We sell control gear for model jets, giant-scale aeroplanes and 1/8 cars through specialist dealers, who ask for a stronger servo of standard size.
Please design a brushless digital position servo, complete with motor, gears, sensor, controller and lead.

1. We will build 1,500 a year. We are a small turning, milling and gear-cutting shop. Our finest hob is module 0.3, and we cannot grind bores under 3 mm.
2. Works cost is to be €80 at most, and all new tooling together €8,000.
3. Stall torque is to be 2.94 N m at 7.4 V and 3.24 N m at 8.4 V. It must hold 1.0 N m for long periods. Speed is 545 degrees a second at 7.4 V.
4. The shaft must bear a short push of 12 kg (118 N), 25 mm out on the horn.
5. Commanded travel is at least 110 degrees, with solid stops beyond it in case control fails. Free play at the output is 1.5 degrees at most when new.
6. It drops into the standard tray: opening 41 x 20.5 mm, fixings on 49.5 x 10 mm, rubber grommets for 4.4 mm holes. Overall it is at most 60 mm long and 50 mm high, shaft included.
7. It takes the common 25-tooth, 5.9 mm horns, held by an M3 screw.
8. It runs on 6.0 to 8.4 V from the receiver, through a lead of at least 250 mm with the standard three-contact plug, 2.54 mm pitch.
9. Mass is 72 g at most.
10. It works outdoors from -15 to 45 °C in dust, rain and fuel mist. No formal water rating is needed.
11. Dealers must be able to change stripped gears with hand tools and without soldering.

---

## What the horn and the motor ask for

The hardest case is stall at 8.4 V: 3.24 N m, which is 130 N on a 25 mm horn. A motor that fits a 20 mm wide case is about 17 mm across. The bought one is 17.4 x 17 mm, turns 3,450 rpm a volt and stalls at 17 mN m on 7.4 V.

- Torque at 7.4 V: 0.017 x 272 x 0.64 efficiency = 2.96 N m.
- Speed at 7.4 V: 3,450 x 7.4 / 272 x 6 = 563 degrees a second without load.

So 272:1 leaves under 1% of torque, on an estimated efficiency and before the lead's loss, and only 3% of speed for drag: neither is shown yet.

## Fitting 272:1 into 40 x 20 mm

| Choice | Taken | Passed over |
|---|---|---|
| Motor | Upright at one end, sensor beside it, gears above | Lying down: the first stage must turn a corner, which spur hobs cannot cut |
| Stages | Four | Three: wheels limited by the width give about 5.67 x 4 x 3 = 68:1, so the motor needs four times the torque |
| Gear axes | Gears 1 and 3 share a centre pin; gear 2 turns above the motor | All in line: 9 + 9 + 9 + 11 = 38 mm between end axes, before any wheel radius |
| Shells | Milled aluminium | Die casting: three dies exceed €8,000, and the seats still need milling. Nylon: a 9 mm centre closes by 9 x 70e-6 x 35 K = 0.022 mm at -15 °C, and motor heat stays inside |

The output axis lies 11 mm from the centre pin and the motor axis 9 mm from it on the other side. From the underside, the board lies at 2.6 mm, the motor from 5.2 to 22.2, the gears from 23.6 to 36.4, and the spline ends at 45.2.

## Four meshes and the pin that carries them

The tooth counts are 9:51 and 12:48 at module 0.3, 9:36 at 0.4 and 11:33 at 0.5. Faces grow with load: 1.1, 1.6, 3 and 5.2 mm. Pinions are shifted out and wheels in by the same amount, which keeps standard centres.

The last mesh carries 3.24 / 0.00825 = 393 N, or 418 N along the line of action. Spread over 5.2 mm in the middle of an 11.9 mm span, it bends the centre pin with 418 x (11.9/4 - 5.2/8) = 970 N mm. A 2.48 mm pin sees 650 MPa, and the third wheel's push adds up to 80. A 1.48 mm pin would see 4.7 times as much and fail, so hardened bearing steel of 2.48 mm it is.

A hob cannot run out against a larger wheel beside the pinion. Each compound gear is therefore two pieces: the pinion's teeth are turned down at one end, and the wheel has a matching broached hole. The teeth carry the torque and retaining compound fills the play. A press fit could crack such small hard parts.

## Backlash that survives cold and hardening

The teeth are hardened and not ground, so they need room. The first mesh has 0.08 mm of backlash, the next two 0.06 and the last 0.05. Their flanks meet when centres close by 0.08 / (2 tan 20°) = 0.110 mm, 0.082 mm and 0.069 mm. Aluminium takes only about 0.005 mm of that at -15 °C. The other axes' seats lie in a 0.03 mm zone from the centre pin's. With every error at its limit, the first mesh could close by about 0.085 mm. With 0.06 mm of backlash it would then run rough; the extra 0.02 adds only 0.003 degrees of play at the output.

Tooth play at the output is 0.05/8.25 + 0.06/(7.2 x 3) + 0.06/(7.2 x 12) + 0.08/(7.65 x 48) = 0.0098 rad, or 0.56 degrees. With the thinnest teeth it is 0.87. Play on the pins adds an estimated 0.3 to 0.4.

## Output shaft, bearings and stop

The lower bearing sits inside the output gear on a fixed post, which saves height. The upper one sits in the gear cover, 9.85 mm above it centre to centre.

- Upper, with the horn's push at mid-spline and in the worst direction: 130 x 15.2/9.85 + 418 x 2.15/9.85 = 292 N, against a static rating of 295 N. At the spline's tip it is 316 N, which exceeds that.
- Lower: 418 x 7.7/9.85 + 130 x 5.3/9.85 = 397 N, against 440 N.

A lug on the gear meets flat walls in the cover 95 degrees each way. At stall it pushes with 3,240 / 6.6 = 490 N on 2.6 mm², or 190 MPa; 6061-T6 yields at about 276.

## Heat, sealing and control

The motor lies in a close bore, 17.45 mm across. That leaves walls of 1.28 mm, and 0.78 mm behind the grooves. Seven grooves add about a third to the middle case's side area. A silicone pad takes the bridge's heat to the bottom cover.

Thin nitrile rings, which stand kerosene and petrol, seal both joints, the shaft and the long screws. Soft washers seal the two top screws.

A potentiometer reads the output itself through a coupler with crush ribs, so gear play lies inside the control loop. Motor current is held to 6.75 A, and to 2.1 A after 0.6 s of blockage. The 300 mm lead leaves through a rubber grommet only 0.5 mm proud.

## Pieces and how they are made

| Pieces | Material | Process and what it asks |
|---|---|---|
| Three shells | Aluminium 6061-T6 | Milled from two sides, anodised; the cover's seats face down, for one set-up |
| Output gear | Stainless steel 420 | Turned, milled, hobbed, hardened, ground on seats; skirt smaller than tooth roots |
| Pinions, wheels | Stainless steel 420 | Turned, hobbed, hardened; pinion bores reamed first, wheel holes broached |
| Gear pins | Bearing steel 100Cr6 | Cut, hardened, ground; plain rods |
| Bushes | Phosphor bronze | Turned, reamed |
| Sensor coupler | Acetal | Moulded, with draft |
| Lead grommet | Nitrile rubber | Compression moulded |
| Main and Hall boards | FR4 | Etched, reflowed |
| Thermal pad, label | Silicone, polycarbonate | Die-cut, flat |

Motor, potentiometer, two open ball bearings, seals, screws, connectors and the lead with its plug are bought.

## Building it and opening it again

1. Press bush and pins into the middle case; put in motor and potentiometer from below and screw them fast, the motor from above.
2. Fit lead, grommet and board, tighten the board's screws, then solder the motor pins and the Hall board's link.
3. Drop in gear 1, gear 2, the output gear, then gear 3, whose wheel overlaps the two before it.
4. Close the gear cover with two M1.6 screws, then the bottom cover with four M2 x 30 screws that pass through the middle case into the gear cover.

For service, six screws free both covers, and the gears lift out in reverse order.

## Check against the brief

1. Machines: met. No module is under 0.3 and no small bore is ground. Volume: not shown; the hours for 4,500 shells and 12,000 gears a year must be worked out.
2. Works cost and tooling: not costed; hours, bought parts, moulds, hobs and broaches must be summed first. Milled shells without dies, a bought motor and sensor, and open bearings serve it.
3. Torque at 8.4 V: to be tested. The limit of 6.75 A gives 6.75 A x 2.77 mN m/A x 272 x 0.64 = 3.25 N m if the estimated 0.64 holds; 6.6 A would give 3.18 and miss by 2%. A cold winding lets through 17/2.77 x 8.4/7.4 = 6.97 A, and warmth or the lead's resistance may eat those 3%, so this torque is still to be measured. Torque at 7.4 V: missed on paper. The lead's 0.03 ohm beside the motor's 1.2 cuts 2.96 to 2.88 N m, so a stronger motor is needed, unless tests show an efficiency above 0.65. Speed: to be tested. Holding: 2.1 A gives 1.0 N m, but a winding at 100 °C then makes 2.1² x 1.2 x 1.31 = 6.9 W; whether the case sheds that at 45 °C is to be calculated.
4. Horn push: to be tested. At the spline's tip 118 N gives 118 x 17.05/9.85 + 380 x 2.15/9.85 = 287 N on the upper bearing. A ball link 1 mm higher, or stall at 8.4 V at that height, exceeds its 295 N. Both together ask 130 x 18.05/9.85 + 91 = 329 N. A static rating marks a lasting dent of about a ten-thousandth of the ball's diameter, not a break, so what is to be tested is whether the shaft still turns smoothly after such pushes. If it doesn't, the upper bearing must give way to one rated above 329 N, such as the lower one's size, and the cover make room for it.
5. Travel: met, 130 degrees commanded. Stops: met for steady stall; impact is to be tested. Play: to be tested; up to 0.96 degrees as drawn and about 1.3 with the thinnest teeth, to which errors in the centres can add.
6. Tray and size: met. Case and grommet measure 40.5 x 20 mm, overall 54.5 long and 45.2 high. The lead must go through first, with the servo tilted, which is to be tested in a thick tray.
7. Horn: met, 25 teeth, 5.9 mm, M3.
8. Lead and plug: met, 300 mm. Supply range: to be tested.
9. Mass: missed, at an estimated 80 to 85 g. Steel gears and metal shells are the price of torque and heat. We know no cheap way to save 8 to 13 g, so a question to you: is 85 g acceptable, or should the torque come down?
10. Weather, temperature and fuel mist: to be tested. Nitromethane in car fuel can swell nitrile; if it does, seals and grommet need another rubber.
11. Gear change: met for gears 1 to 3, and for the output gear, whose spare comes with its lower bearing and coupler pressed in. Missed for the motor pinion, which is pressed on a soldered motor. For that, dealers get the middle case as a spare, complete with motor, pinion, sensor, board and lead; six screws exchange it, but it costs far more than a gear. Will that do for you? If not, the motor and its Hall board need plugs in place of soldered pins.

One more weak spot remains. Flank pressure in the last two stages is estimated near 2,000 MPa at stall. We haven't shown that hardened 420 bears this even briefly: compare it with the steel's limit before release, and if it is over, widen the faces or take a harder steel.

design.py (build123d, millimetres) builds the pieces and their assembly, and ends with product, the parts list, where each made piece names the folder of its shop programs. Its other words: bodies: what moves as one, the first standing still; joins: how the copies of a body hold; joints: a tree, each at 0 in the pose drawn; stops: copies that meet at the end of a range; couples: gears, screws, belts and cables; cables: drawn only; order: each copy with the way it comes from, and how far; show: about six seconds of the product at work; yearly: how many are made in a year; spec: the ratings, loads, sizes and flows of such a product; drives: what moves each axis; tools: tool points with their payload; tolerances: datums, sizes and fits that matter, by piece. Part 1 of 2:

FILE: design.py
"""Standard-size brushless digital servo: milled aluminium case, four stainless spur stages, 272:1."""

from collections import namedtuple
from math import acos, cos, degrees, pi, radians, sin, tan

from build123d import *


# Case, outside. Heights count from the underside, which the three shells share as their origin.
LENGTH, WIDTH, HEIGHT, CORNER_R, FOOT_R = 40, 20, 41.4, 1.2, 2
LOWER_SEAM, UPPER_SEAM, SHOULDER = 3, 25, 36.6
SEAM_BREAK, FINE_BREAK, EDGE_BREAK = 0.1, 0.2, 0.3
GROOVES, GROOVE_W, GROOVE_PITCH, FIRST_GROOVE = 7, 1.2, 2.25, 7.9
GROOVE_DEPTH, GROOVE_TAPER, GROOVE_CORNER_R = 0.5, 6, 1.6
TAB_SPAN, TAB_Z, TAB_T, TAB_R, TAB_ROOT_R, TAB_BREAK_X = 54.5, 28.5, 2.5, 2.5, 0.2, 20.1
MOUNT_X, MOUNT_Y, MOUNT_D, MOUNT_SLOT = 49.5, 10, 4.4, 2.6  # standard servo tray, 49.5 x 10
PLATFORM_R, PLATFORM_TOP, PLATFORM_BEVEL = 9.2, 39.1, 1
LEDGE_TOP, LEDGE_END, LEDGE_R, SLOPE_FOOT = 37.6, 19.2, 0.6, 17.3
BOSS_STEPS, BOSS_BEVEL = ((15, 40.3), (10.6, HEIGHT)), 0.6
LABEL_X, LABEL_SIDE, LABEL_R, LABEL_DEPTH, LABEL_T, LABEL_GAP = 6.5, 15, 1.1, 0.4, 0.25, 0.2
TOP_SCREW_X, TOP_SCREW_Y, TOP_SCREW_SEAT, TOP_RECESS_D = -4, 8, 34.8, 3.2
OUTPUT_X = -10

# Shaft ends and seats have a full lead-in; a thin wall takes a smaller one, and what enters it the full one
LEAD_IN, THIN_LEAD_IN = 0.3, 0.15

# Case joints: each lower shell has a lip that enters the shell above, with a seal round its foot
LIP_INSET, LIP_H, LIP_PLAY = 0.8, 1.2, 0.03
SEAL_CORD, REBATE_W, REBATE_H = 0.5, 0.35, 0.65
SCREW_INSET, SCREW_LENGTH, SCREW_SEAT, SCREW_RECESS_D = 2.5, 30, 2.1, 4
M2, M2_CLEAR, M2_DRILL, M2_THREAD, M2_HOLE = 2, 2.2, 1.6, 7, 8.4
M16, M16_CLEAR, M16_DRILL, M16_THREAD, M16_HOLE = 1.6, 1.8, 1.25, 4, 5.2
TOP_SCREW_LENGTH, SHORT_SCREW = 12, 4
SCREW_SEAL_WALL, SCREW_SEAL_H = 0.4, 0.6  # a ring seals each case screw on its plain shank
WASHER_D, WASHER_T = 3, 0.3  # the top screws are threaded to the head, which crushes a soft washer on its seat

# Gear train: the pinions are shifted out and their wheels in, so the centres stay standard
Gear = namedtuple("Gear", "module teeth shift backlash topped", defaults=(0.01, 0))  # backlash: off the tooth's thickness; topped: off the tip diameter
PRESSURE_ANGLE = 20
# The wheels give most of the backlash: most in the first mesh, whose play hardly reaches the output, and least in the last, which sets
# the output's play. They are topped to clear
# the pinions' root fillets, and the pinions for a wider land
FIRST_BACKLASH, WHEEL_BACKLASH, OUTPUT_BACKLASH, WHEEL_TOPPED = 0.07, 0.05, 0.04, 0.04
# Hardened and bonded, each gear is rolled against a master on the bore or seats that it runs on. Its teeth are as thick as drawn or up to
# TOOTH_BAND thinner, and run out by 0.03 at most (total radial composite, ISO 1328-2:1997 grade 8)
TOOTH_BAND = 0.015
SEAT_ZONE = 0.03  # position tolerance of the seats that set the centres
MOTOR_PINION, WHEEL_1 = Gear(0.3, 9, 0.4, topped=0.04), Gear(0.3, 51, -0.4, FIRST_BACKLASH, WHEEL_TOPPED)  # module 0.3 is the finest hob
PINION_1, WHEEL_2 = Gear(0.3, 12, 0.6, topped=0.06), Gear(0.3, 48, -0.6, WHEEL_BACKLASH, WHEEL_TOPPED)
PINION_2, WHEEL_3 = Gear(0.4, 9, 0.5, topped=0.08), Gear(0.4, 36, -0.5, WHEEL_BACKLASH, WHEEL_TOPPED)
PINION_3, OUTPUT_WHEEL = Gear(0.5, 11, 0.4), Gear(0.5, 33, -0.4, OUTPUT_BACKLASH, WHEEL_TOPPED)
CENTRE_X = OUTPUT_X + PINION_3.module * (PINION_3.teeth + OUTPUT_WHEEL.teeth) / 2
MOTOR_X = CENTRE_X + PINION_2.module * (PINION_2.teeth + WHEEL_3.teeth) / 2
FACE_1, FACE_2, FACE_3, FACE_4, WHEEL_GAP = 1.1, 1.6, 3, 5.2, 0.3
STUB_1, STUB_2, STUB_3, STUB_RELIEF = 3.9, 3.9, 5.9, 0.05  # teeth turned down to carry the wheel
BOND_GAP, FLANK_GAP = 0.02, 0.02  # hard wheels this small would crack in a press fit, so they are keyed, and bonded with retaining compound
GEAR_1_Z, END_PLAY = 24.4, 0.1
BELL_D, BELL_BORE, BELL_TOP = 8.6, 7, 32.7
DISH_D, DISH_DEPTH = 10.5, 0.8
MOTOR_PINION_Z, MOTOR_PINION_H, KNURL_GRIP = 23.6, 2.4, 0.01
CENTRE_BORE, SECOND_BORE, PIN_PLAY, DECK_GRIP, HOOD_GRIP = 2.5, 1.5, 0.02, 0.02, 0.01
BUSH_D, BUSH_H, DECK_BUSH_H, BUSH_GRIP = 4, 1.9, 1.8, 0.03

# Output shaft: 25T servo spline, 5.9 across, with straight flanks at 90 degrees, tapped M3
SPLINE_TEETH, SPLINE_ROOT_D, SPLINE_RELIEF, SPLINE_NECK_D = 25, 5.25, 0.5, 5.15
SPLINE_D, SPLINE_FOOT, SPLINE_TOP, SPLINE_BEVEL = 5.9, HEIGHT, 45.2, 0.5
M3, M3_DRILL, M3_THREAD, M3_HOLE, M3_SINK = 3, 2.5, 5.5, 7, 3.9
Bearing = namedtuple("Bearing", "d width")
LOWER_BEARING, UPPER_BEARING = Bearing(13, 3.5), Bearing(12, 3)
BEARING_BORE, RING_WALL, CAGE_BACK, BEARING_GRIP, JOURNAL_PLAY = 6, 0.85, 0.2, 0.01, 0.01
# Shaft seal, stop and sensor drive
HUB_D, HUB_FILLET, SKIRT_D, SKIRT_Z, RELIEF_STEP, RELIEF_H = 6.8, 0.5, 14.6, 26.4, 0.7, 0.2
SHAFT_SEAL_CORD, SEAL_POCKET_D, SEAL_POCKET_H, SHAFT_HOLE_D = 1, 7.6, 1.4, 6.2
STOP_W, STOP_H, STOP_BLEND, TRAVEL = 2.6, 2.6, 2.1, 95
COUPLER_D, COUPLER_FLAT, COUPLER_R, COUPLER_H, COUPLER_PLAY, COUPLER_DRAFT, FUNNEL = 5.4, 0.7, 1.1, 2, 0.05, 1, 0.4
RIB_R, RIB_PITCH, CRUSH = 0.3, 1.4, 0.04

# Inside the gear cover
ROOM_WALL, GEAR_1_ROOM_R, GEAR_3_ROOM_R, ROOM_END, ROOM_R, THREAD_COLUMN_R = 1.25, 8, 7.52, 15.5, 2.6, 1.9
LOW_CEILING, END_CEILING, STOP_CEILING, CEILING, HIGH_CEILING = 33.3, 35.5, 35.8, 36.5, 37.7
BEARING_WAY_D, BUSH_BOSS_D, SMALL_R = 12.3, 5.6, 1.3

# Inside the middle case
DECK_UNDER, DECK_TOP = 22.2, 24.2
INNER_LENGTH, INNER_WIDTH, COLUMN_R, POCKET_R, POCKET_END = 36.7, 16.7, 1.7, 2.6, 8
HOOD_D, HOOD_BORE, HOOD_CEILING, HOOD_TOP, HOOD_PIN_Z, HOOD_CUT_R = 6.4, 3.9, 26.3, 30.3, 26.8, 7.92
POST_D, POST_BORE, POST_TOP = 7.4, 3.2, 29.8
DECK_COLUMN_R, DECK_R, PILOT_DEPTH = 1.3, 1.1, 1.2
BOARD_SCREW_X, BOARD_SCREW_Y, BOARD_POST_D = -3.5, 5.7, 3.2
NOTCH_W, NOTCH_TOP = 6, 7.2

# Motor, sensor, boards and lead
MOTOR_D, MOTOR_H, MOTOR_PLAY, MOTOR_PILOT_D, MOTOR_SHAFT_D, MOTOR_SCREW_Y = 17.4, 17, 0.05, 6, 1.5, 5.5
MAGNET_D, MAGNET_Z, SENSE_DISC_D, SENSE_DISC_Z, AIR_GAP = 9, (4.9, 13.4), 8, (2.2, 3.2), 0.3
REAR_ROOM_D, REAR_ROOM_H, MOTOR_THREAD, PILOT_H, PILOT_PLAY, SHAFT_PLAY = 15, 3.4, 3, 1, 0.02, 0.03
PHASE_X, PHASE_PITCH, PHASE_PIN_D, PHASE_POST_D, PHASE_HOLE_D, PHASE_CLEAR_D = 5, 4, 0.8, 1.4, 1, 1.6
LINK_X, LINK_PINS, LINK_PITCH, LINK_PIN, LINK_BODY, LINK_HOLE_D, PIN_TAIL = -6, 6, 1.27, 0.4, (2.1, 1.5), 0.7, 0.5
POT_SIDE, POT_H, POT_PILOT_D, POT_SHAFT_D, POT_FLAT, POT_EAR_X, POT_EAR_T = 10, 4.5, 5, 3, 0.6, -6.7, 1.2
POT_WALL, POT_EAR_W, WIPER_D, WIPER_T, WIPER_GAP = 1, 3.2, 7.6, 1, 0.3
POT_LUG, POT_LUG_Y, POT_LUG_PITCH, POT_LUG_H, POT_WIRE_D, SLACK_Y, SLACK_R = (0.9, 0.3), 4, 2, 1.5, 0.6, -4.5, 2
SOCKET_AT, SOCKET, SOCKET_WALL, SOCKET_FLOOR, SOCKET_PITCH = (-9.9, 5.6), (5, 2.9, 4.25), 0.45, 1.3, 1  # JST SH, three ways, top entry
SH_MATED_H, SH_KEY, SH_ROOM, SH_GRIP = 6.3, (0.5, 0.25), (2, 0.7), 0.02
BOARD, BOARD_T, BOARD_Z, BOARD_NOTCH_R, HALL_D, HALL_SEAT_D = (34.4, 16), 0.8, 2.6, 3, 15.8, 16.1
FLOOR_T, TRAY_BOSS_R, TRAY_R = 1, 2.7, 1.6
PAD, PAD_R, PAD_T, PAD_X = (8, 13), 1, 2, 9.5
WIRE_D, WIRE_PITCH, LEAD_Z, LEAD_PAD_X, LEAD_PAD_PITCH, LEAD_HOLE_D = 1.3, 1.35, 5.6, -13, 2.2, 1
FLANGE, FLANGE_T, OUTER_FLANGE_T, FLANGE_R = (7.6, 4.9), 1, 0.5, 0.3  # thin outside, to pass a tray opening of 41
GROMMET_SQUEEZE, LEAD_GRIP = 0.3, 0.2
PLUG, PLUG_PITCH, PLUG_KEY = (14, 7.9, 2.7), 2.54, 0.6  # JR servo plug
CRIMP_ROOM, PIN_ROOM, LATCH_WINDOW, LATCH_X = (3, 1.7), (6, 0.9), (3, 1.4, 0.8), 8
LEAD_START, LEAD_TURN, LEAD_BEND_R, LEAD_RUN, COIL_R, COIL_TURNS, LEAD_TAIL = 2.5, 54, 6, 28, 16, 2.5, 15

# Places that follow from the sizes
SCREW_X, SCREW_Y = LENGTH / 2 - SCREW_INSET, WIDTH / 2 - SCREW_INSET
CASE_SCREWS = [(sx * SCREW_X, sy * SCREW_Y) for sx, sy in ((1, 1), (-1, 1), (-1, -1), (1, -1))]
TOP_SCREWS = [(TOP_SCREW_X, side * TOP_SCREW_Y) for side in (-1, 1)]
MOTOR_SCREWS = [(MOTOR_X, side * MOTOR_SCREW_Y) for side in (-1, 1)]
BOARD_SCREWS = [(BOARD_SCREW_X, side * BOARD_SCREW_Y) for side in (-1, 1)]
POT_SCREW = (OUTPUT_X + POT_EAR_X, 0)
MOUNT_HOLES = [(sx * MOUNT_X / 2, sy * MOUNT_Y / 2) for sx in (-1, 1) for sy in (-1, 1)]
PHASE_PINS = [(PHASE_X, k * PHASE_PITCH) for k in (-1, 0, 1)]
LINK_HOLES = [(LINK_X, (k - (LINK_PINS - 1) / 2) * LINK_PITCH) for k in range(LINK_PINS)]
LEAD_PADS = [(LEAD_PAD_X, k * LEAD_PAD_PITCH) for k in (-1, 0, 1)]
LOWER_LIP, UPPER_LIP, TAB_TOP = LOWER_SEAM + LIP_H, UPPER_SEAM + LIP_H, TAB_Z + TAB_T
MOTOR_Z, BOARD_TOP = DECK_UNDER - MOTOR_H, BOARD_Z + BOARD_T
WHEEL_2_Z = GEAR_1_Z + FACE_1 + WHEEL_GAP
OUTPUT_Z = WHEEL_2_Z + FACE_2 + WHEEL_GAP
WHEEL_TOP = OUTPUT_Z + FACE_4
WHEEL_3_Z = WHEEL_TOP + WHEEL_GAP
GEAR_TOP = WHEEL_3_Z + FACE_3
SEAL_Z, HUB_TOP, JOURNAL_D = CEILING + UPPER_BEARING.width, CEILING - END_PLAY, BEARING_BORE - JOURNAL_PLAY
LOWER_SEAT_D, UPPER_SEAT_D = LOWER_BEARING.d - BEARING_GRIP, UPPER_BEARING.d - BEARING_GRIP
LOWER_RELIEF_D, UPPER_RELIEF_D = LOWER_BEARING.d - 2 * RELIEF_STEP, UPPER_BEARING.d - 2 * RELIEF_STEP
DECK_BUSH_BORE, HOOD_SEAT_D = CENTRE_BORE - PIN_PLAY - DECK_GRIP, SECOND_BORE - PIN_PLAY - HOOD_GRIP
DECK_BUSH_Z, COVER_BUSH_Z = GEAR_1_Z - DECK_BUSH_H, GEAR_TOP + END_PLAY
PIN_TOP = COVER_BUSH_Z + BUSH_H - END_PLAY
SECOND_BUSH_H = COVER_BUSH_Z + BUSH_H - CEILING
COUPLER_Z = SKIRT_Z + LOWER_BEARING.width + RELIEF_H
UP = (Align.CENTER, Align.CENTER, Align.MIN)
DOWN = (Align.CENTER, Align.CENTER, Align.MAX)


def level(z):
    return Plane.XY.offset(z)


def edges_at(shape, z):
    return shape.edges().filter_by_position(Axis.Z, z - 0.001, z + 0.001).filter_by(Plane.XY)


def bores(places, d, z0, z1):
    """Flat-ended holes between two heights."""
    with BuildPart(mode=Mode.PRIVATE) as holes:
        with Locations(*[(x, y, min(z0, z1)) for x, y in places]):
            Cylinder(d / 2, abs(z1 - z0), align=UP)
    return holes.part


def sinks(places, d, z, way, size=LEAD_IN):
    """Chamfers at the mouths of holes that open upward (way 1) or downward (way -1)."""
    with BuildPart(mode=Mode.PRIVATE) as cones:
        with Locations(*[Location((x, y, z), (90 + 90 * way, 0, 0)) for x, y in places]):
            Cone(d / 2 + size, d / 2, size, align=UP)
    return cones.part


def end_break(d, z, way, size=LEAD_IN):
    """What a chamfer takes off the upper (way 1) or lower (way -1) end of a round or toothed piece."""
    with BuildPart(mode=Mode.PRIVATE) as cut:
        with BuildSketch(Plane.XZ):
            Polygon((d / 2 - 2 * size, z + way * size), (d / 2 + size, z - 2 * way * size), (d / 2 + size, z + way * size), align=None)
        revolve(axis=Axis.Z)
    return cut.part


def tapped(places, d, drill, thread, depth, z, way):
    """Blind tapped holes that open upward (way 1) or downward (way -1), with the drill's point."""
    with BuildPart(mode=Mode.PRIVATE) as holes:
        with Locations(*[Location((x, y, z), (90 + 90 * way, 0, 0)) for x, y in places]):
            Cylinder(d / 2, thread, align=UP)
            Cylinder(drill / 2, depth, align=UP)
            with Locations((0, 0, depth)):
                Cone(drill / 2, 0, drill / 2 * tan(radians(20)), align=UP)
    return holes.part


def tip_d(gear):
    return gear.module * (gear.teeth + 2 + 2 * gear.shift) - gear.topped


def root_d(gear):
    return gear.module * (gear.teeth - 2.5 + 2 * gear.shift)


def flank(gear, tip):
    """Points (radius, half the tooth's angle) up one involute flank, from the root's fillet to that tip diameter."""
    pressure, pitch_r = radians(PRESSURE_ANGLE), gear.module * gear.teeth / 2
    base_r, root_r = pitch_r * cos(pressure), root_d(gear) / 2
    thickness = gear.module * (pi / 2 + 2 * gear.shift * tan(pressure)) - gear.backlash
    start = max(base_r, root_r + 0.4 * gear.module)
    points = []
    for r in (start + (tip / 2 - start) * k / 4 for k in range(5)):
        roll = acos(min(base_r / r, 1))
        points.append((r, thickness / (2 * pitch_r) + tan(pressure) - pressure - tan(roll) + roll))
    return points


def toothed(gear, tip=None):
    """The outline of a spur gear, with a tooth on +x."""
    rise, root_r, pitch = flank(gear, tip or tip_d(gear)), root_d(gear) / 2, 2 * pi / gear.teeth
    at = lambda r, angle: (r * cos(angle), r * sin(angle))
    (foot_r, foot), (tip_r, land) = rise[0], rise[-1]
    with BuildLine(mode=Mode.PRIVATE) as tooth:
        for side in (-1, 1):
            Spline(*[at(r, side * half) for r, half in rise])
        ThreePointArc(at(tip_r, -land), at(tip_r, 0), at(tip_r, land))
        ThreePointArc(at(foot_r, foot), at(root_r, pitch / 2), at(foot_r, pitch - foot))
    return Face(Wire([edge.rotate(Axis.Z, k * degrees(pitch)) for k in range(gear.teeth) for edge in tooth.edges()]))


def spline_outline():
    """Square vees, one of them on +x."""
    with BuildSketch(mode=Mode.PRIVATE) as spline:
        Circle(SPLINE_D / 2)
        with PolarLocations(SPLINE_ROOT_D / 2, SPLINE_TEETH):
            Rectangle(1, 1, rotation=-45, align=(Align.MIN, Align.MIN), mode=Mode.SUBTRACT)
    return spline.sketch


def meshing(angle, gear, way, mate):
    """The angle of a mate that lies in direction way from a gear standing at angle."""
    return (way + 180 + 180 / mate.teeth - (angle - way) * gear.teeth / mate.teeth) % (360 / mate.teeth)


def case_outline(inset=0):
    """The footprint, or a lip or rebate inside it, whose corners turn about the screws."""
    with BuildSketch(mode=Mode.PRIVATE) as outline:
        RectangleRounded(LENGTH - 2 * inset, WIDTH - 2 * inset, SCREW_INSET - inset if inset else CORNER_R)
    return outline.sketch


def foot_outline():
    with BuildSketch(mode=Mode.PRIVATE) as outline:
        RectangleRounded(LENGTH, WIDTH, FOOT_R)
    return outline.sketch


def tray_outline():
    with BuildSketch(mode=Mode.PRIVATE) as tray:
        Rectangle(INNER_LENGTH, INNER_WIDTH)
        with Locations(*CASE_SCREWS):
            Circle(TRAY_BOSS_R, mode=Mode.SUBTRACT)
        fillet(tray.vertices(), TRAY_R)
    return tray.sketch


def groove_floor():
    """Shallow along the sides, where the motor lies close, and deeper round the screws."""
    side_x, side_y = LENGTH / 2 - GROOVE_DEPTH, WIDTH / 2 - GROOVE_DEPTH
    with BuildSketch(mode=Mode.PRIVATE) as floor:
        with BuildLine():
            Line((side_x, 0), end := (side_x, WIDTH / 2 - GROOVE_TAPER))
            Line((0, side_y), side := (LENGTH / 2 - GROOVE_TAPER, side_y))
            touch = []
            for point, way in ((end, 1), (side, -1)):
                reach = Vector(point) - Vector(SCREW_X, SCREW_Y)
                turn = way * degrees(acos(GROOVE_CORNER_R / reach.length))
                touch.append(Vector(SCREW_X, SCREW_Y) + reach.normalized().rotate(Axis.Z, turn) * GROOVE_CORNER_R)
                Line(point, touch[-1])
            RadiusArc(*touch, -GROOVE_CORNER_R)
            mirror(about=Plane.XZ)
            mirror(about=Plane.YZ)
        make_face()
    return floor.sketch


def sensor_pocket():
    """The room for potentiometer and wires, which opens into the motor bore. Two ribs take the screws of board and gear cover."""
    with BuildSketch(mode=Mode.PRIVATE) as pocket:
        with Locations((-INNER_LENGTH / 2, 0)):
            Rectangle(INNER_LENGTH / 2 + POCKET_END, INNER_WIDTH, align=(Align.MIN, Align.CENTER))
        with Locations(*CASE_SCREWS):
            Circle(COLUMN_R, mode=Mode.SUBTRACT)
        for x, y in BOARD_SCREWS:
            SlotCenterPoint((x, 2 * y), (x, y), BOARD_POST_D, mode=Mode.SUBTRACT)
        fillet(pocket.vertices().filter_by(lambda v: v.X < OUTPUT_X or abs(v.Y) > BOARD_SCREW_Y + 1), POCKET_R)
    return pocket.sketch


def deck_pocket():
    """It leaves the screw columns and the bearing post standing; a rib ties the post to the end wall."""
    with BuildSketch(mode=Mode.PRIVATE) as pocket:
        Rectangle(INNER_LENGTH, INNER_WIDTH)
        with Locations(*CASE_SCREWS):
            Circle(COLUMN_R, mode=Mode.SUBTRACT)
        with Locations(*TOP_SCREWS):
            Circle(DECK_COLUMN_R, mode=Mode.SUBTRACT)
        with Locations((-LENGTH / 2, 0)):
            Rectangle(LENGTH / 2 + OUTPUT_X, 2 * DECK_COLUMN_R, align=(Align.MIN, Align.CENTER), mode=Mode.SUBTRACT)
        with Locations((OUTPUT_X, 0)):
            Circle(POST_D / 2, mode=Mode.SUBTRACT)
        fillet(pocket.vertices(), DECK_R)
        with Locations((CENTRE_X, 0)):
            Circle(HOOD_CUT_R)
    return pocket.sketch


def tower_outline(x, d):
    """The hood over the motor pinion or the bearing post, cut back so that the first wheel drops past it into mesh."""
    with BuildSketch(mode=Mode.PRIVATE) as tower:
        with Locations((x, 0)):
            Circle(d / 2)
        with Locations((CENTRE_X, 0)):
            Circle(HOOD_CUT_R, mode=Mode.SUBTRACT)
    return tower.sketch


def tab_outline():
    with BuildSketch(mode=Mode.PRIVATE) as tabs:
        RectangleRounded(TAB_SPAN, WIDTH, TAB_R)
    return tabs.sketch


def platform_outline(end=LEDGE_END, corner=LEDGE_R):
    with BuildSketch(mode=Mode.PRIVATE) as platform:
        with Locations((OUTPUT_X, 0)):
            Rectangle(end - OUTPUT_X, 2 * PLATFORM_R, align=(Align.MIN, Align.CENTER))
            Circle(PLATFORM_R)
        if corner:
            fillet(platform.vertices().group_by(Axis.X)[-1], corner)
    return platform.sketch


def motor_end_room():
    """The cover is a plain shell between the top screws and the corner screws at the label end."""
    with BuildSketch(mode=Mode.PRIVATE) as room:
        with Locations((CENTRE_X - ROOM_R, 0)):
            Rectangle(LENGTH / 2 - ROOM_WALL - CENTRE_X + ROOM_R, WIDTH - 2 * ROOM_WALL, align=(Align.MIN, Align.CENTER))
        with Locations(*CASE_SCREWS):
            Circle(THREAD_COLUMN_R, mode=Mode.SUBTRACT)
        fillet(room.vertices(), ROOM_R)
    return room.sketch


def wheel_room():
    """The way of the first wheel, and the room of the output gear."""
    with BuildSketch(mode=Mode.PRIVATE) as room:
        for x, r in ((CENTRE_X, GEAR_1_ROOM_R), (OUTPUT_X, WIDTH / 2 - ROOM_WALL)):
            with Locations((x, 0)):
                Circle(r)
    return room.sketch


def upper_room():
    """The room of the third wheel, and the way of the upper bearing."""
    with BuildSketch(mode=Mode.PRIVATE) as room:
        with Locations((CENTRE_X, 0)):
            Rectangle(ROOM_END - CENTRE_X, 2 * GEAR_3_ROOM_R, align=(Align.MIN, Align.CENTER))
            Circle(GEAR_3_ROOM_R)
        fillet(room.vertices().group_by(Axis.X)[-1], ROOM_R)
        with Locations((OUTPUT_X, 0)):
            Circle(BEARING_WAY_D / 2)
    return room.sketch


def ceiling_room():
    """It lightens the roof under the label, and leaves the bosses of the bushes standing."""
    with BuildSketch(mode=Mode.PRIVATE) as room:
        with Locations((CENTRE_X, 0)):
            Rectangle(ROOM_END - CENTRE_X, 2 * GEAR_3_ROOM_R, align=(Align.MIN, Align.CENTER))
        fillet(room.vertices().group_by(Axis.X)[-1], ROOM_R)
        with Locations((CENTRE_X, 0), (MOTOR_X, 0)):
            Circle(BUSH_BOSS_D / 2, mode=Mode.SUBTRACT)
        fillet(room.vertices().group_by(Axis.X)[0], SMALL_R)
    return room.sketch


def stop_outline():
    """The output gear's hub and its stop lug, which runs out past the skirt's diameter."""
    with BuildSketch(mode=Mode.PRIVATE) as stop:
        Circle(HUB_D / 2)
        Rectangle(SKIRT_D / 2 + 1, STOP_W, align=(Align.MAX, Align.CENTER))
        fillet(stop.vertices().filter_by(lambda v: -HUB_D / 2 < v.X < 0), STOP_BLEND)
    return stop.sketch


def stop_room():
    """The sector in which the stop lug swings; the lug lies flat on its walls at both ends of the travel."""
    room_r = WIDTH / 2 - ROOM_WALL
    with BuildSketch(mode=Mode.PRIVATE) as room:
        with Locations((OUTPUT_X, 0)):
            Circle(room_r)
            with Locations((STOP_W / 2 / sin(radians(TRAVEL)), 0)):
                Polygon((0, 0), *[Vector(WIDTH, 0).rotate(Axis.Z, a) for a in (TRAVEL - 180, 0, 180 - TRAVEL)], align=None, mode=Mode.SUBTRACT)
        fillet(room.vertices().filter_by(lambda v: abs(v.Y) > 1), SMALL_R)
    return room.sketch


def label_outline(gap=0):
    with BuildSketch(mode=Mode.PRIVATE) as label:
        RectangleRounded(LABEL_SIDE - 2 * gap, LABEL_SIDE - 2 * gap, LABEL_R - gap)
    return label.sketch


def flatted(d, flat, corner=0):
    """A round with one flat, on +y."""
    with BuildSketch(mode=Mode.PRIVATE) as outline:
        Circle(d / 2)
        with Locations((0, d / 2 - flat)):
            Rectangle(2 * d, d, align=(Align.CENTER, Align.MIN), mode=Mode.SUBTRACT)
        if corner:
            fillet(outline.vertices().group_by(Axis.Y)[-1], corner)
    return outline.sketch


def coupler_outline(play=0):
    return flatted(COUPLER_D - 2 * play, COUPLER_FLAT, COUPLER_R - play)


def board_outline():
    with BuildSketch(mode=Mode.PRIVATE) as outline:
        Rectangle(*BOARD)
        with Locations(*CASE_SCREWS):
            Circle(BOARD_NOTCH_R, mode=Mode.SUBTRACT)
        fillet(outline.vertices(), TRAY_R)
    return outline.sketch


def joint_recess(seam):
    """What the lip and the seal of the shell below take out of the shell above."""
    with BuildPart(mode=Mode.PRIVATE) as recess:
        for inset, height in ((LIP_INSET, LIP_H), (LIP_INSET - REBATE_W, REBATE_H)):
            with BuildSketch(level(seam)):
                add(case_outline(inset))
            extrude(amount=height)
        with BuildSketch(level(seam)):
            add(case_outline(LIP_INSET - REBATE_W - FINE_BREAK))
        extrude(amount=FINE_BREAK, taper=45)
    return recess.part


def joint_lip(seam):
    with BuildPart(mode=Mode.PRIVATE) as lip:
        with BuildSketch(level(seam)):
            add(case_outline(LIP_INSET + LIP_PLAY))
        extrude(amount=LIP_H)
        chamfer(edges_at(lip, seam + LIP_H), LEAD_IN)
    return lip.part


def make_bottom_cover():
    with BuildPart() as cover:
        with BuildSketch():
            add(foot_outline())
        extrude(amount=LOWER_SEAM)
        chamfer(edges_at(cover, 0), EDGE_BREAK)
        add(joint_lip(LOWER_SEAM))
        # Tray, which passes over the board with a lead-in and doesn't touch it
        with BuildSketch(level(FLOOR_T)):
            add(tray_outline())
        extrude(amount=LOWER_LIP, mode=Mode.SUBTRACT)
        chamfer(cover.faces().sort_by(Axis.Z)[-1].inner_wires()[0].edges(), LEAD_IN)
        # Sunk seats of the four case screws
        add(bores(CASE_SCREWS, M2_CLEAR, 0, LOWER_LIP), mode=Mode.SUBTRACT)
        add(bores(CASE_SCREWS, SCREW_RECESS_D, 0, SCREW_SEAT), mode=Mode.SUBTRACT)
        add(bores(CASE_SCREWS, M2 + 2 * SCREW_SEAL_WALL, 0, SCREW_SEAT + SCREW_SEAL_H), mode=Mode.SUBTRACT)
    return cover.part


def make_middle_case():
    with BuildPart() as case:
        with BuildSketch(level(LOWER_SEAM)):
            add(case_outline())
        extrude(amount=UPPER_SEAM - LOWER_SEAM)
        chamfer(edges_at(case, LOWER_SEAM) + edges_at(case, UPPER_SEAM), SEAM_BREAK)
        # Cooling grooves
        with BuildSketch(*[level(FIRST_GROOVE + k * GROOVE_PITCH) for k in range(GROOVES)]):
            Rectangle(LENGTH + 2, WIDTH + 2)
            add(groove_floor(), mode=Mode.SUBTRACT)
        extrude(amount=GROOVE_W, mode=Mode.SUBTRACT)
        # Gear deck with its lip, the motor hood and the post of the lower bearing
        add(joint_lip(UPPER_SEAM))
        with BuildSketch(level(DECK_TOP)):
            add(deck_pocket())
        extrude(amount=UPPER_LIP - DECK_TOP, mode=Mode.SUBTRACT)
        for x, d, top in ((MOTOR_X, HOOD_D, HOOD_TOP), (OUTPUT_X, POST_D, SKIRT_Z)):
            with BuildSketch(level(DECK_TOP)):
                add(tower_outline(x, d))
            extrude(amount=top - DECK_TOP)
        add(bores([(OUTPUT_X, 0)], JOURNAL_D, SKIRT_Z, POST_TOP))
        chamfer(edges_at(case, POST_TOP), LEAD_IN)
        # Motor bore and sensor pocket, open below
        add(joint_recess(LOWER_SEAM), mode=Mode.SUBTRACT)
        with BuildSketch(level(LOWER_SEAM)):
            add(sensor_pocket())
        extrude(amount=DECK_UNDER - LOWER_SEAM, mode=Mode.SUBTRACT)
        add(bores([(MOTOR_X, 0)], MOTOR_D + MOTOR_PLAY, LOWER_SEAM, DECK_UNDER), mode=Mode.SUBTRACT)
        for x, d, top in ((MOTOR_X, MOTOR_PILOT_D, DECK_UNDER + PILOT_DEPTH), (MOTOR_X, HOOD_BORE, HOOD_CEILING),
                          (OUTPUT_X, POT_PILOT_D, DECK_UNDER + PILOT_DEPTH), (OUTPUT_X, POST_BORE, POST_TOP)):
            add(bores([(x, 0)], d, DECK_UNDER, top), mode=Mode.SUBTRACT)
        for x, d in ((MOTOR_X, MOTOR_PILOT_D), (OUTPUT_X, POT_PILOT_D)):
            add(sinks([(x, 0)], d, DECK_UNDER, -1), mode=Mode.SUBTRACT)
        # The ribs end in posts, to which the main board is screwed
        add(bores(BOARD_SCREWS, BOARD_POST_D, BOARD_TOP, LOWER_LIP))
        add(tapped(BOARD_SCREWS, M16, M16_DRILL, M16_THREAD, M16_HOLE, BOARD_TOP, -1), mode=Mode.SUBTRACT)
        # Notch for the lead's grommet
        with Locations((-LENGTH / 2, 0, LOWER_SEAM)):
            Box(2 * SCREW_INSET, NOTCH_W, NOTCH_TOP - LOWER_SEAM, align=UP, mode=Mode.SUBTRACT)
        # Seats of the gear pins, and screw holes
        for x, d, floor, mouth, lead in ((CENTRE_X, BUSH_D, DECK_BUSH_Z, DECK_TOP, LEAD_IN), (MOTOR_X, HOOD_SEAT_D, HOOD_PIN_Z, HOOD_TOP, THIN_LEAD_IN)):
            add(bores([(x, 0)], d, floor, mouth), mode=Mode.SUBTRACT)
            add(sinks([(x, 0)], d, mouth, 1, lead), mode=Mode.SUBTRACT)
        add(bores(CASE_SCREWS, M2_CLEAR, LOWER_SEAM, UPPER_LIP), mode=Mode.SUBTRACT)
        add(bores(MOTOR_SCREWS, M16_CLEAR, DECK_UNDER, DECK_TOP), mode=Mode.SUBTRACT)
        add(bores([POT_SCREW], M16, DECK_UNDER, UPPER_LIP), mode=Mode.SUBTRACT)
        add(tapped(TOP_SCREWS, M16, M16_DRILL, M16_THREAD, M16_HOLE, UPPER_LIP, 1), mode=Mode.SUBTRACT)
    return case.part


def make_gear_cover():
    with BuildPart() as tabs:
        with BuildSketch(level(TAB_Z)):
            add(tab_outline())
        extrude(amount=TAB_T)
        chamfer(edges_at(tabs, TAB_TOP), FINE_BREAK)
        with Locations((0, 0, TAB_Z)):
            Box(2 * TAB_BREAK_X, WIDTH, TAB_T, align=UP)
        with BuildSketch(level(TAB_Z)):
            with Locations(*MOUNT_HOLES):
                Circle(MOUNT_D / 2)
            with GridLocations(TAB_SPAN, MOUNT_Y, 2, 2):
                Rectangle(TAB_SPAN - MOUNT_X, MOUNT_SLOT)
        extrude(amount=TAB_T, mode=Mode.SUBTRACT)
        add(sinks(MOUNT_HOLES, MOUNT_D, TAB_TOP, 1, FINE_BREAK), mode=Mode.SUBTRACT)
    with BuildPart() as blends:
        with BuildSketch(level(TAB_TOP)):
            Rectangle(TAB_SPAN, 2 * WIDTH)
        extrude(amount=-TAB_T)
        with BuildSketch(level(TAB_TOP)):
            add(case_outline())
        extrude(amount=TAB_T)
        fillet(edges_at(blends, TAB_TOP).filter_by(lambda edge: edge in blends.edges(Select.LAST)), TAB_ROOT_R)
        with Locations((0, 0, TAB_TOP)), GridLocations(LENGTH, 0, 2, 1):
            Box(CORNER_R, WIDTH - 2 * FINE_BREAK, TAB_T, mode=Mode.INTERSECT)
    with BuildPart() as platform:
        with BuildSketch(level(SHOULDER)):
            add(platform_outline())
        extrude(amount=PLATFORM_TOP - PLATFORM_BEVEL - SHOULDER)
        with BuildSketch(level(PLATFORM_TOP - PLATFORM_BEVEL)):
            add(platform_outline(LENGTH / 2, 0))
        extrude(amount=PLATFORM_BEVEL, taper=45)
        # Slope down to the ledge at the label end
        drop = PLATFORM_TOP - LEDGE_TOP
        with BuildSketch(Plane.XZ):
            Polygon((SLOPE_FOOT - drop, PLATFORM_TOP), (SLOPE_FOOT, LEDGE_TOP), (LENGTH, LEDGE_TOP), (LENGTH, PLATFORM_TOP), align=None)
        extrude(amount=WIDTH, both=True, mode=Mode.SUBTRACT)
    with BuildPart() as cover:
        with BuildSketch(level(UPPER_SEAM)):
            add(case_outline())
        extrude(amount=SHOULDER - UPPER_SEAM)
        chamfer(edges_at(cover, SHOULDER), EDGE_BREAK)
        add(tabs.part)
        add(blends.part)
        add(platform.part)
        # Stepped bearing boss
        for d, top in BOSS_STEPS:
            add(bores([(OUTPUT_X, 0)], d, PLATFORM_TOP, top))
            chamfer(edges_at(cover, top), BOSS_BEVEL)
        # Label recess
        with BuildSketch(level(PLATFORM_TOP)):
            with Locations((LABEL_X, 0)):
                add(label_outline())
        extrude(amount=-LABEL_DEPTH, mode=Mode.SUBTRACT)
        chamfer(edges_at(cover, PLATFORM_TOP).filter_by(lambda edge: edge in cover.edges(Select.LAST)), SEAM_BREAK)
        # Recesses of the two top screws
        add(bores(TOP_SCREWS, TOP_RECESS_D, TOP_SCREW_SEAT, PLATFORM_TOP), mode=Mode.SUBTRACT)
        add(sinks(TOP_SCREWS, TOP_RECESS_D, PLATFORM_TOP, 1, FINE_BREAK), mode=Mode.SUBTRACT)
        add(bores(TOP_SCREWS, M16_CLEAR, UPPER_SEAM, TOP_SCREW_SEAT), mode=Mode.SUBTRACT)
        # Gear rooms and the stop's sector
        add(joint_recess(UPPER_SEAM), mode=Mode.SUBTRACT)
        for room, ceiling in ((wheel_room(), LOW_CEILING), (motor_end_room(), END_CEILING), (stop_room(), STOP_CEILING),
                              (upper_room(), CEILING), (ceiling_room(), HIGH_CEILING)):
            with BuildSketch(level(UPPER_SEAM)):
                add(room)
            extrude(amount=ceiling - UPPER_SEAM, mode=Mode.SUBTRACT)
        # Seats of bearing, shaft seal and bushes, and the threads of the case screws
        for d, top in ((UPPER_SEAT_D, SEAL_Z), (UPPER_RELIEF_D, SEAL_Z + RELIEF_H), (SEAL_POCKET_D, SEAL_Z + SEAL_POCKET_H), (SHAFT_HOLE_D, HEIGHT)):
            add(bores([(OUTPUT_X, 0)], d, CEILING, top), mode=Mode.SUBTRACT)
        add(sinks([(OUTPUT_X, 0)], UPPER_SEAT_D, CEILING, -1, (BEARING_WAY_D - UPPER_SEAT_D) / 2), mode=Mode.SUBTRACT)
        add(bores([(CENTRE_X, 0), (MOTOR_X, 0)], BUSH_D, CEILING, COVER_BUSH_Z + BUSH_H), mode=Mode.SUBTRACT)
        add(sinks([(CENTRE_X, 0), (MOTOR_X, 0)], BUSH_D, CEILING, -1), mode=Mode.SUBTRACT)
        add(tapped(CASE_SCREWS, M2, M2_DRILL, M2_THREAD, M2_HOLE, UPPER_LIP, -1), mode=Mode.SUBTRACT)
    return cover.part


def make_label():
    with BuildPart() as label:
        with BuildSketch():
            add(label_outline(LABEL_GAP))
        extrude(amount=LABEL_T)
    return label.part


def make_output_gear():
    """From the foot of its skirt, which holds the lower bearing."""
    wheel_z, wheel_top, hub_top, pocket_z, foot, top = (z - SKIRT_Z for z in (OUTPUT_Z, WHEEL_TOP, HUB_TOP, COUPLER_Z, SPLINE_FOOT, SPLINE_TOP))
    with BuildPart() as spline:
        with BuildSketch(level(foot)):
            add(spline_outline())
        extrude(amount=top - foot)
        add(end_break(SPLINE_D, top, 1, SPLINE_BEVEL), mode=Mode.SUBTRACT)
    with BuildPart() as stop:
        Cylinder(SKIRT_D, wheel_top, align=UP)
        with BuildSketch(level(wheel_top)):
            add(stop_outline())
        extrude(amount=STOP_H)
        fillet(edges_at(stop, wheel_top).filter_by(lambda edge: not edge.is_closed), HUB_FILLET)
        Cylinder(SKIRT_D / 2, hub_top, align=UP, mode=Mode.INTERSECT)
    with BuildPart() as gear:
        with BuildSketch(level(wheel_z)):
            add(toothed(OUTPUT_WHEEL))
        extrude(amount=FACE_4)
        add(end_break(tip_d(OUTPUT_WHEEL), wheel_top, 1), mode=Mode.SUBTRACT)
        add(stop.part)
        add(bores([(0, 0)], HUB_D, wheel_top + STOP_H, hub_top))
        Cylinder(JOURNAL_D / 2, foot - SPLINE_RELIEF, align=UP)
        chamfer(edges_at(gear, foot - SPLINE_RELIEF), LEAD_IN)
        Cylinder(SPLINE_NECK_D / 2, foot, align=UP)
        add(spline.part)
        # Thread of the horn screw
        add(tapped([(0, 0)], M3, M3_DRILL, M3_THREAD, M3_HOLE, top, 1), mode=Mode.SUBTRACT)
        add(sinks([(0, 0)], M3, top, 1, (M3_SINK - M3) / 2), mode=Mode.SUBTRACT)
        # Seat of the lower bearing, and pocket of the coupler
        Cylinder(LOWER_SEAT_D / 2, LOWER_BEARING.width, align=UP, mode=Mode.SUBTRACT)
        Cylinder(LOWER_RELIEF_D / 2, pocket_z, align=UP, mode=Mode.SUBTRACT)
        add(sinks([(0, 0)], LOWER_SEAT_D, 0, -1), mode=Mode.SUBTRACT)
        with BuildSketch(level(pocket_z)):
            add(coupler_outline())
        extrude(amount=COUPLER_H, mode=Mode.SUBTRACT)
        with BuildSketch(level(pocket_z)):
            add(coupler_outline(-LEAD_IN))
        extrude(amount=LEAD_IN, taper=45, mode=Mode.SUBTRACT)
    return gear.part


def bore_lead_in(gear, bore):
    return LEAD_IN if root_d(gear) - bore > 4 * LEAD_IN else THIN_LEAD_IN


def pinion(gear, length, bore, stub_d=None, stub=None):
    """A pinion whose teeth are turned down between the heights of stub, where its wheel sits."""
    with BuildPart() as part:
        with BuildSketch():
            add(toothed(gear))
            Circle(bore / 2, mode=Mode.SUBTRACT)
        extrude(amount=length)
        if stub:
            with BuildSketch(level(stub[0])):
                Circle(tip_d(gear))
                Circle(stub_d / 2, mode=Mode.SUBTRACT)
            extrude(amount=stub[1] - stub[0], mode=Mode.SUBTRACT)
        for z, way in ((0, -1), (length, 1)):
            add(end_break(stub_d if stub and z in stub else tip_d(gear), z, way), mode=Mode.SUBTRACT)
            add(sinks([(0, 0)], bore, z, way, bore_lead_in(gear, bore)), mode=Mode.SUBTRACT)
    return part.part


def make_motor_pinion():
    return pinion(MOTOR_PINION, MOTOR_PINION_H, MOTOR_SHAFT_D)


def make_first_pinion():
    """Its top is the third gear's thrust face."""
    return pinion(PINION_1, OUTPUT_Z - END_PLAY / 2 - GEAR_1_Z, CENTRE_BORE, STUB_1, (0, FACE_1))


def make_second_pinion():
    """It stands higher than the third wheel, up to its bush."""
    return pinion(PINION_2, CEILING - END_PLAY - HOOD_TOP, SECOND_BORE, STUB_2, (0, BELL_TOP - HOOD_TOP))


def make_third_pinion():
    return pinion(PINION_3, GEAR_TOP - OUTPUT_Z, CENTRE_BORE, STUB_3, (WHEEL_3_Z - OUTPUT_Z, GEAR_TOP - OUTPUT_Z))


def stub_hole(gear, stub_d):
    """The broached hole of a wheel: its pinion's teeth, centred on their ground tips and clear at their roots."""
    return toothed(gear._replace(shift=gear.shift + STUB_RELIEF, backlash=gear.backlash - FLANK_GAP), stub_d + BOND_GAP)


def stub_mouth(gear, stub_d, z, way):
    """The countersink that leads the pinion into that hole."""
    return sinks([(0, 0)], root_d(gear), z, way, (stub_d + 2 * SEAM_BREAK - root_d(gear)) / 2)


def make_first_wheel():
    with BuildPart() as wheel:
        with BuildSketch():
            add(toothed(WHEEL_1))
            add(stub_hole(PINION_1, STUB_1), mode=Mode.SUBTRACT)
        extrude(amount=FACE_1)
        add(end_break(tip_d(WHEEL_1), 0, -1), mode=Mode.SUBTRACT)
        add(stub_mouth(PINION_1, STUB_1, FACE_1, 1), mode=Mode.SUBTRACT)
    return wheel.part


def make_second_wheel():
    with BuildPart() as wheel:
        with BuildSketch():
            add(toothed(WHEEL_2))
        extrude(amount=FACE_2)
        add(end_break(tip_d(WHEEL_2), 0, -1), mode=Mode.SUBTRACT)
        # The bell covers the motor hood
        Cylinder(BELL_D / 2, BELL_TOP - WHEEL_2_Z, align=UP)
        chamfer(edges_at(wheel, BELL_TOP - WHEEL_2_Z), EDGE_BREAK)
        Cylinder(BELL_BORE / 2, HOOD_TOP + WHEEL_GAP - WHEEL_2_Z, align=UP, mode=Mode.SUBTRACT)
        with BuildSketch():
            add(stub_hole(PINION_2, STUB_2))
        extrude(amount=BELL_TOP - WHEEL_2_Z, mode=Mode.SUBTRACT)
        add(stub_mouth(PINION_2, STUB_2, BELL_TOP - WHEEL_2_Z, 1), mode=Mode.SUBTRACT)
    return wheel.part


def make_third_wheel():
    with BuildPart() as wheel:
        with BuildSketch():
            add(toothed(WHEEL_3))
            add(stub_hole(PINION_3, STUB_3), mode=Mode.SUBTRACT)
        extrude(amount=FACE_3)
        add(end_break(tip_d(WHEEL_3), 0, -1), mode=Mode.SUBTRACT)
        add(stub_mouth(PINION_3, STUB_3, 0, -1), mode=Mode.SUBTRACT)
        add(bores([(0, 0)], DISH_D, FACE_3 - DISH_DEPTH, FACE_3), mode=Mode.SUBTRACT)
    return wheel.part


def pin(d, length):
    with BuildPart() as part:
        Cylinder(d / 2, length, align=UP)
        chamfer(part.edges().filter_by(GeomType.CIRCLE), LEAD_IN)
    return part.part


def make_centre_pin():
    return pin(CENTRE_BORE - PIN_PLAY, PIN_TOP - DECK_BUSH_Z)

def make_second_pin():
    return pin(SECOND_BORE - PIN_PLAY, PIN_TOP - HOOD_PIN_Z)


def bush(bore, length):
    with BuildPart() as part:
        Cylinder((BUSH_D + BUSH_GRIP) / 2, length, align=UP)
        Cylinder(bore / 2, length, align=UP, mode=Mode.SUBTRACT)
        chamfer(part.edges().filter_by(GeomType.CIRCLE), THIN_LEAD_IN)
    return part.part


def make_deck_bush():
    return bush(DECK_BUSH_BORE, DECK_BUSH_H)


def make_centre_bush():
    return bush(CENTRE_BORE, BUSH_H)


def make_second_bush():
    """Flush with its boss, since the third wheel's teeth pass under it"""
    return bush(SECOND_BORE, SECOND_BUSH_H)


def ring(bore, outside, width):
    with BuildPart() as part:
        Cylinder(outside / 2, width, align=UP)
        Cylinder(bore / 2, width, align=UP, mode=Mode.SUBTRACT)
    return part.part


def make_sealing_washer():
    return ring(M16, WASHER_D, WASHER_T)


def make_inner_ring(bearing):
    return ring(BEARING_BORE, BEARING_BORE + 2 * RING_WALL, bearing.width)


def make_outer_ring(bearing):
    """In one with balls and cage, which lie back from both faces"""
    with BuildPart() as part:
        add(ring(bearing.d - 2 * RING_WALL, bearing.d, bearing.width))
        with Locations((0, 0, CAGE_BACK)):
            add(ring(BEARING_BORE + 2 * (RING_WALL + SHAFT_PLAY), bearing.d - RING_WALL, bearing.width - 2 * CAGE_BACK))
    return part.part


def make_o_ring(bore, cord):
    with BuildPart() as seal:
        Torus((bore + cord) / 2, cord / 2)
    return seal.part


def make_case_seal():
    """A round ring, as it lies stretched round a lip."""
    path = case_outline(LIP_INSET - REBATE_W / 2).face().outer_wire()
    with BuildPart() as seal:
        with BuildSketch(Plane(path @ 0, z_dir=path % 0)):
            Circle(SEAL_CORD / 2)
        sweep(path=path)
    return seal.part


def make_coupler():
    """Flats key it to gear and shaft in one way only. Ribs crush to take up the moulding's scatter, so the sensor has no backlash."""
    hole_d = POT_SHAFT_D + 2 * COUPLER_PLAY
    with BuildPart() as coupler:
        with BuildSketch():
            add(coupler_outline(COUPLER_PLAY / 2))
        extrude(amount=COUPLER_H, taper=COUPLER_DRAFT)
        chamfer(edges_at(coupler, COUPLER_H), LEAD_IN)
        with BuildSketch():
            add(flatted(hole_d, POT_FLAT))
        extrude(amount=COUPLER_H, taper=COUPLER_DRAFT / 2, mode=Mode.SUBTRACT)
        chamfer(coupler.faces().sort_by(Axis.Z)[0].inner_wires()[0].edges(), FUNNEL)
        # Crush ribs outside and in the hole, two on the flat and one opposite, domed where they are met first
        length = COUPLER_H - FUNNEL - RIB_R
        for r, flat, z, way in ((COUPLER_D / 2 + CRUSH - RIB_R, COUPLER_FLAT, 0, 1), (POT_SHAFT_D / 2 - CRUSH + RIB_R, POT_FLAT, COUPLER_H, -1)):
            with Locations((-RIB_PITCH / 2, r - flat, z), (RIB_PITCH / 2, r - flat, z), (0, -r, z)):
                Cylinder(RIB_R, length, align=UP if way > 0 else DOWN)
                with Locations((0, 0, way * length)):
                    Sphere(RIB_R)
    return coupler.part


def make_motor_stator():
    """Can, winding and both flanges, from the rear; the Hall board sits in its open end, and the main board bears on the shoulders of its three pins.
    The front flange is thicker than its threads are deep, which keeps the screws out of the winding."""
    with BuildPart() as stator:
        Cylinder(MOTOR_D / 2, MOTOR_H, align=UP)
        chamfer(edges_at(stator, MOTOR_H), EDGE_BREAK)
        Cylinder((MOTOR_PILOT_D - PILOT_PLAY) / 2, MOTOR_H + PILOT_H, align=UP)
        for d, z0, z1 in ((HALL_SEAT_D, 0, BOARD_T), (REAR_ROOM_D, 0, REAR_ROOM_H),
                          (MAGNET_D + 2 * AIR_GAP, MAGNET_Z[0] - AIR_GAP, MAGNET_Z[1] + AIR_GAP), (MOTOR_SHAFT_D + SHAFT_PLAY, 0, MOTOR_H + PILOT_H)):
            add(bores([(0, 0)], d, z0, z1), mode=Mode.SUBTRACT)
        for d, z in ((PHASE_PIN_D, BOARD_Z - PIN_TAIL), (PHASE_POST_D, BOARD_TOP)):
            add(bores(PHASE_PINS, d, z - MOTOR_Z, REAR_ROOM_H))
        add(bores([(0, y) for _, y in MOTOR_SCREWS], M16, MOTOR_H - MOTOR_THREAD, MOTOR_H), mode=Mode.SUBTRACT)
    return stator.part


def make_motor_rotor():
    """Shaft, magnet with its two thrust collars, and the thin magnet disc that the Hall sensors read."""
    collar = AIR_GAP - END_PLAY / 2
    with BuildPart() as rotor:
        for d, z0, z1 in ((MOTOR_SHAFT_D, SENSE_DISC_Z[0], MOTOR_PINION_Z - MOTOR_Z), (SENSE_DISC_D, *SENSE_DISC_Z),
                          (MAGNET_D, *MAGNET_Z), (2 * MOTOR_SHAFT_D, MAGNET_Z[0] - collar, MAGNET_Z[1] + collar)):
            add(bores([(0, 0)], d, z0, z1))
        # Knurled seat of the pinion
        with BuildSketch(level(MOTOR_PINION_Z - MOTOR_Z)):
            Circle((MOTOR_SHAFT_D + KNURL_GRIP) / 2)
        extrude(amount=MOTOR_PINION_H)
        chamfer(rotor.edges().group_by(Axis.Z)[-1], LEAD_IN)
    return rotor.part


def make_potentiometer():
    """The body hangs below z = 0, its face against the deck."""
    with BuildPart() as pot:
        with BuildSketch():
            RectangleRounded(POT_SIDE, POT_SIDE, POT_WALL)
        extrude(amount=-POT_H)
        with BuildSketch():
            SlotCenterPoint((0, 0), (POT_EAR_X, 0), POT_EAR_W)
            Rectangle(2 * POT_SIDE, POT_SIDE, align=(Align.MIN, Align.CENTER), mode=Mode.SUBTRACT)
            with Locations((POT_EAR_X, 0)):
                Circle(M16_CLEAR / 2, mode=Mode.SUBTRACT)
        extrude(amount=-POT_EAR_T)
        Cylinder((POT_PILOT_D - PILOT_PLAY) / 2, PILOT_H, align=UP)
        with Locations((0, POT_LUG_Y, -POT_H)), GridLocations(POT_LUG_PITCH, 0, 3, 1):
            Box(*POT_LUG, POT_LUG_H, align=DOWN)
        add(bores([(0, 0)], POT_SHAFT_D + SHAFT_PLAY, POT_WALL - POT_H, PILOT_H), mode=Mode.SUBTRACT)
        add(bores([(0, 0)], POT_SIDE - 2 * POT_WALL, POT_WALL - POT_H, POT_WALL + WIPER_T + 2 * WIPER_GAP - POT_H), mode=Mode.SUBTRACT)
    return pot.part


def make_potentiometer_shaft():
    """Its foot stands on the body's floor, which takes the coupler's push past the wiper."""
    flat_z, top, foot = POST_TOP - DECK_UNDER, COUPLER_Z + COUPLER_H - END_PLAY - DECK_UNDER, POT_WALL - POT_H
    flat_y = POT_SHAFT_D / 2 - POT_FLAT
    with BuildPart() as shaft:
        add(bores([(0, 0)], POT_SHAFT_D, foot, top))
        chamfer(edges_at(shaft, top), LEAD_IN)
        add(bores([(0, 0)], WIPER_D, foot + WIPER_GAP, foot + WIPER_GAP + WIPER_T))
        with BuildSketch(Plane.YZ):
            Polygon((flat_y, flat_z), (POT_SHAFT_D, flat_z), (POT_SHAFT_D, top), (flat_y - LEAD_IN, top), (flat_y, top - LEAD_IN), align=None)
        extrude(amount=POT_SHAFT_D, both=True, mode=Mode.SUBTRACT)
    return shaft.part


def sensor_plug_nose(grip=0):
    """The part of the plug that enters the socket, with the rib that keys it."""
    with BuildSketch(mode=Mode.PRIVATE) as nose:
        Rectangle(SOCKET[0] - 2 * SOCKET_WALL + grip, SOCKET[1] - 2 * SOCKET_WALL)
        with Locations((SOCKET_PITCH, SOCKET[1] / 2 - SOCKET_WALL)):
            Rectangle(*SH_KEY, align=(Align.CENTER, Align.MIN))
    return nose.sketch


def make_sensor_socket():
    with BuildPart() as socket:
        Box(*SOCKET, align=UP)
        with BuildSketch(level(SOCKET_FLOOR)):
            add(sensor_plug_nose())
        extrude(amount=SOCKET[2], mode=Mode.SUBTRACT)
    return socket.part


def make_sensor_plug():
    """As it sits in its socket; the wires enter from above."""
    with BuildPart() as plug:
        with BuildSketch(level(SOCKET_FLOOR)):
            add(sensor_plug_nose(SH_GRIP))
        extrude(amount=SOCKET[2] - SOCKET_FLOOR)
        chamfer(edges_at(plug, SOCKET_FLOOR), THIN_LEAD_IN)
        with Locations((0, 0, SOCKET[2])):
            Box(*SOCKET[:2], SH_MATED_H - SOCKET[2], align=UP)
        with Locations((0, 0, SH_MATED_H)), GridLocations(SOCKET_PITCH, 0, 3, 1):
            Box(SH_ROOM[1], SH_ROOM[1], SH_ROOM[0], align=DOWN, mode=Mode.SUBTRACT)
    return plug.part


def make_main_board():
    with BuildPart() as board:
        with BuildSketch():
            add(board_outline())
            for places, d in ((LEAD_PADS, LEAD_HOLE_D), (BOARD_SCREWS, M16_CLEAR)):
                with Locations(*places):
                    Circle(d / 2, mode=Mode.SUBTRACT)
            for places, d in ((PHASE_PINS, PHASE_HOLE_D), (LINK_HOLES, LINK_HOLE_D)):
                with Locations((MOTOR_X, 0)), Locations(*places):
                    Circle(d / 2, mode=Mode.SUBTRACT)
        extrude(amount=BOARD_T)
    return board.part


def make_hall_board():
    with BuildPart() as board:
        with BuildSketch():
            Circle(HALL_D / 2)
            for places, d in ((PHASE_PINS, PHASE_CLEAR_D), (LINK_HOLES, LINK_HOLE_D)):
                with Locations(*places):
                    Circle(d / 2, mode=Mode.SUBTRACT)
        extrude(amount=BOARD_T)
    return board.part


def make_hall_link():
    """Pin strip between the two boards, its pins clipped; z = 0 lies on the Hall board's underside."""
    with BuildPart() as link:
        Box(LINK_BODY[0], LINK_PINS * LINK_PITCH, LINK_BODY[1], align=DOWN)
        with Locations((0, 0, BOARD_T + PIN_TAIL)), GridLocations(0, LINK_PITCH, 1, LINK_PINS):
            Box(LINK_PIN, LINK_PIN, MOTOR_Z - BOARD_Z + BOARD_T + 2 * PIN_TAIL, align=DOWN)
    return link.part


def make_thermal_pad():
    with BuildPart() as pad:
        with BuildSketch():
            RectangleRounded(*PAD, PAD_R)
        extrude(amount=PAD_T)
    return pad.part


def grommet_slot():
    with BuildPart(mode=Mode.PRIVATE) as slot:
        with BuildSketch(Plane.YZ):
            with Locations((0, LEAD_Z - LOWER_SEAM)):
                SlotCenterToCenter(2 * WIRE_PITCH, WIRE_D - LEAD_GRIP)
        extrude(amount=2 * SCREW_INSET, both=True)
    return slot.part


def make_grommet():
    """From the case's end face at the lower seam. It straddles the lip and its seal, is squeezed in its notch, and grips the lead."""
    wall, inward = (LENGTH - INNER_LENGTH) / 2, (Align.MIN, Align.CENTER, Align.MIN)
    width, top = NOTCH_W + 2 * GROMMET_SQUEEZE, NOTCH_TOP - LOWER_SEAM + GROMMET_SQUEEZE
    with BuildPart() as grommet:
        for x, thickness in ((0, -OUTER_FLANGE_T), (wall, FLANGE_T)):
            with BuildSketch(Plane.YZ.offset(x)):
                RectangleRounded(*FLANGE, FLANGE_R, align=(Align.CENTER, Align.MIN))
            extrude(amount=thickness)
        for depth, z in ((wall, LIP_H), (LIP_INSET + LIP_PLAY, REBATE_H), (LIP_INSET - REBATE_W, 0)):
            with Locations((0, 0, z)):
                Box(depth, width, top - z, align=inward)
        add(grommet_slot(), mode=Mode.SUBTRACT)
    return grommet.part


def make_plug():
    """The wires enter at x = 0; two bevelled edges key it in the receiver."""
    length, width, height = PLUG
    with BuildPart() as plug:
        Box(length, width, height, align=(Align.MIN, Align.CENTER, Align.MIN))
        chamfer(plug.edges().filter_by(Axis.X).group_by(Axis.Z)[-1], PLUG_KEY)
        for x, (depth, side) in ((0, CRIMP_ROOM), (length, PIN_ROOM)):
            with Locations((x, 0, height / 2)), GridLocations(0, PLUG_PITCH, 1, 3):
                Box(2 * depth, side, side, mode=Mode.SUBTRACT)
        with Locations((LATCH_X, 0, height)), GridLocations(0, PLUG_PITCH, 1, 3):
            Box(*LATCH_WINDOW, mode=Mode.SUBTRACT)
    return plug.part


def screw(d, length, head_d, head_h, key):
    """ISO 4762 with a key of that size, or ISO 7045 with a cross recess if key is 0."""
    with BuildPart() as part:
        Cylinder(d / 2, length, align=DOWN)
        chamfer(edges_at(part, -length), 0.12 * d)
        Cylinder(head_d / 2, head_h, align=UP)
        if key:
            chamfer(edges_at(part, head_h), 0.07 * d)
        else:
            fillet(edges_at(part, head_h), 0.45 * head_h)
        with BuildSketch(level(head_h)):
            if key:
                RegularPolygon(key / 2, 6, major_radius=False)
            else:
                Rectangle(d, d / 4)
                Rectangle(d / 4, d)
        extrude(amount=-0.55 * head_h, mode=Mode.SUBTRACT)
    return part.part


def make_case_screw():
    return screw(M2, SCREW_LENGTH, 3.8, 2, 1.5)


def make_top_screw():
    return screw(M16, TOP_SCREW_LENGTH, 3, 1.6, 1.5)


def make_short_screw():
    return screw(M16, SHORT_SCREW, 3.2, 1.3, 0)
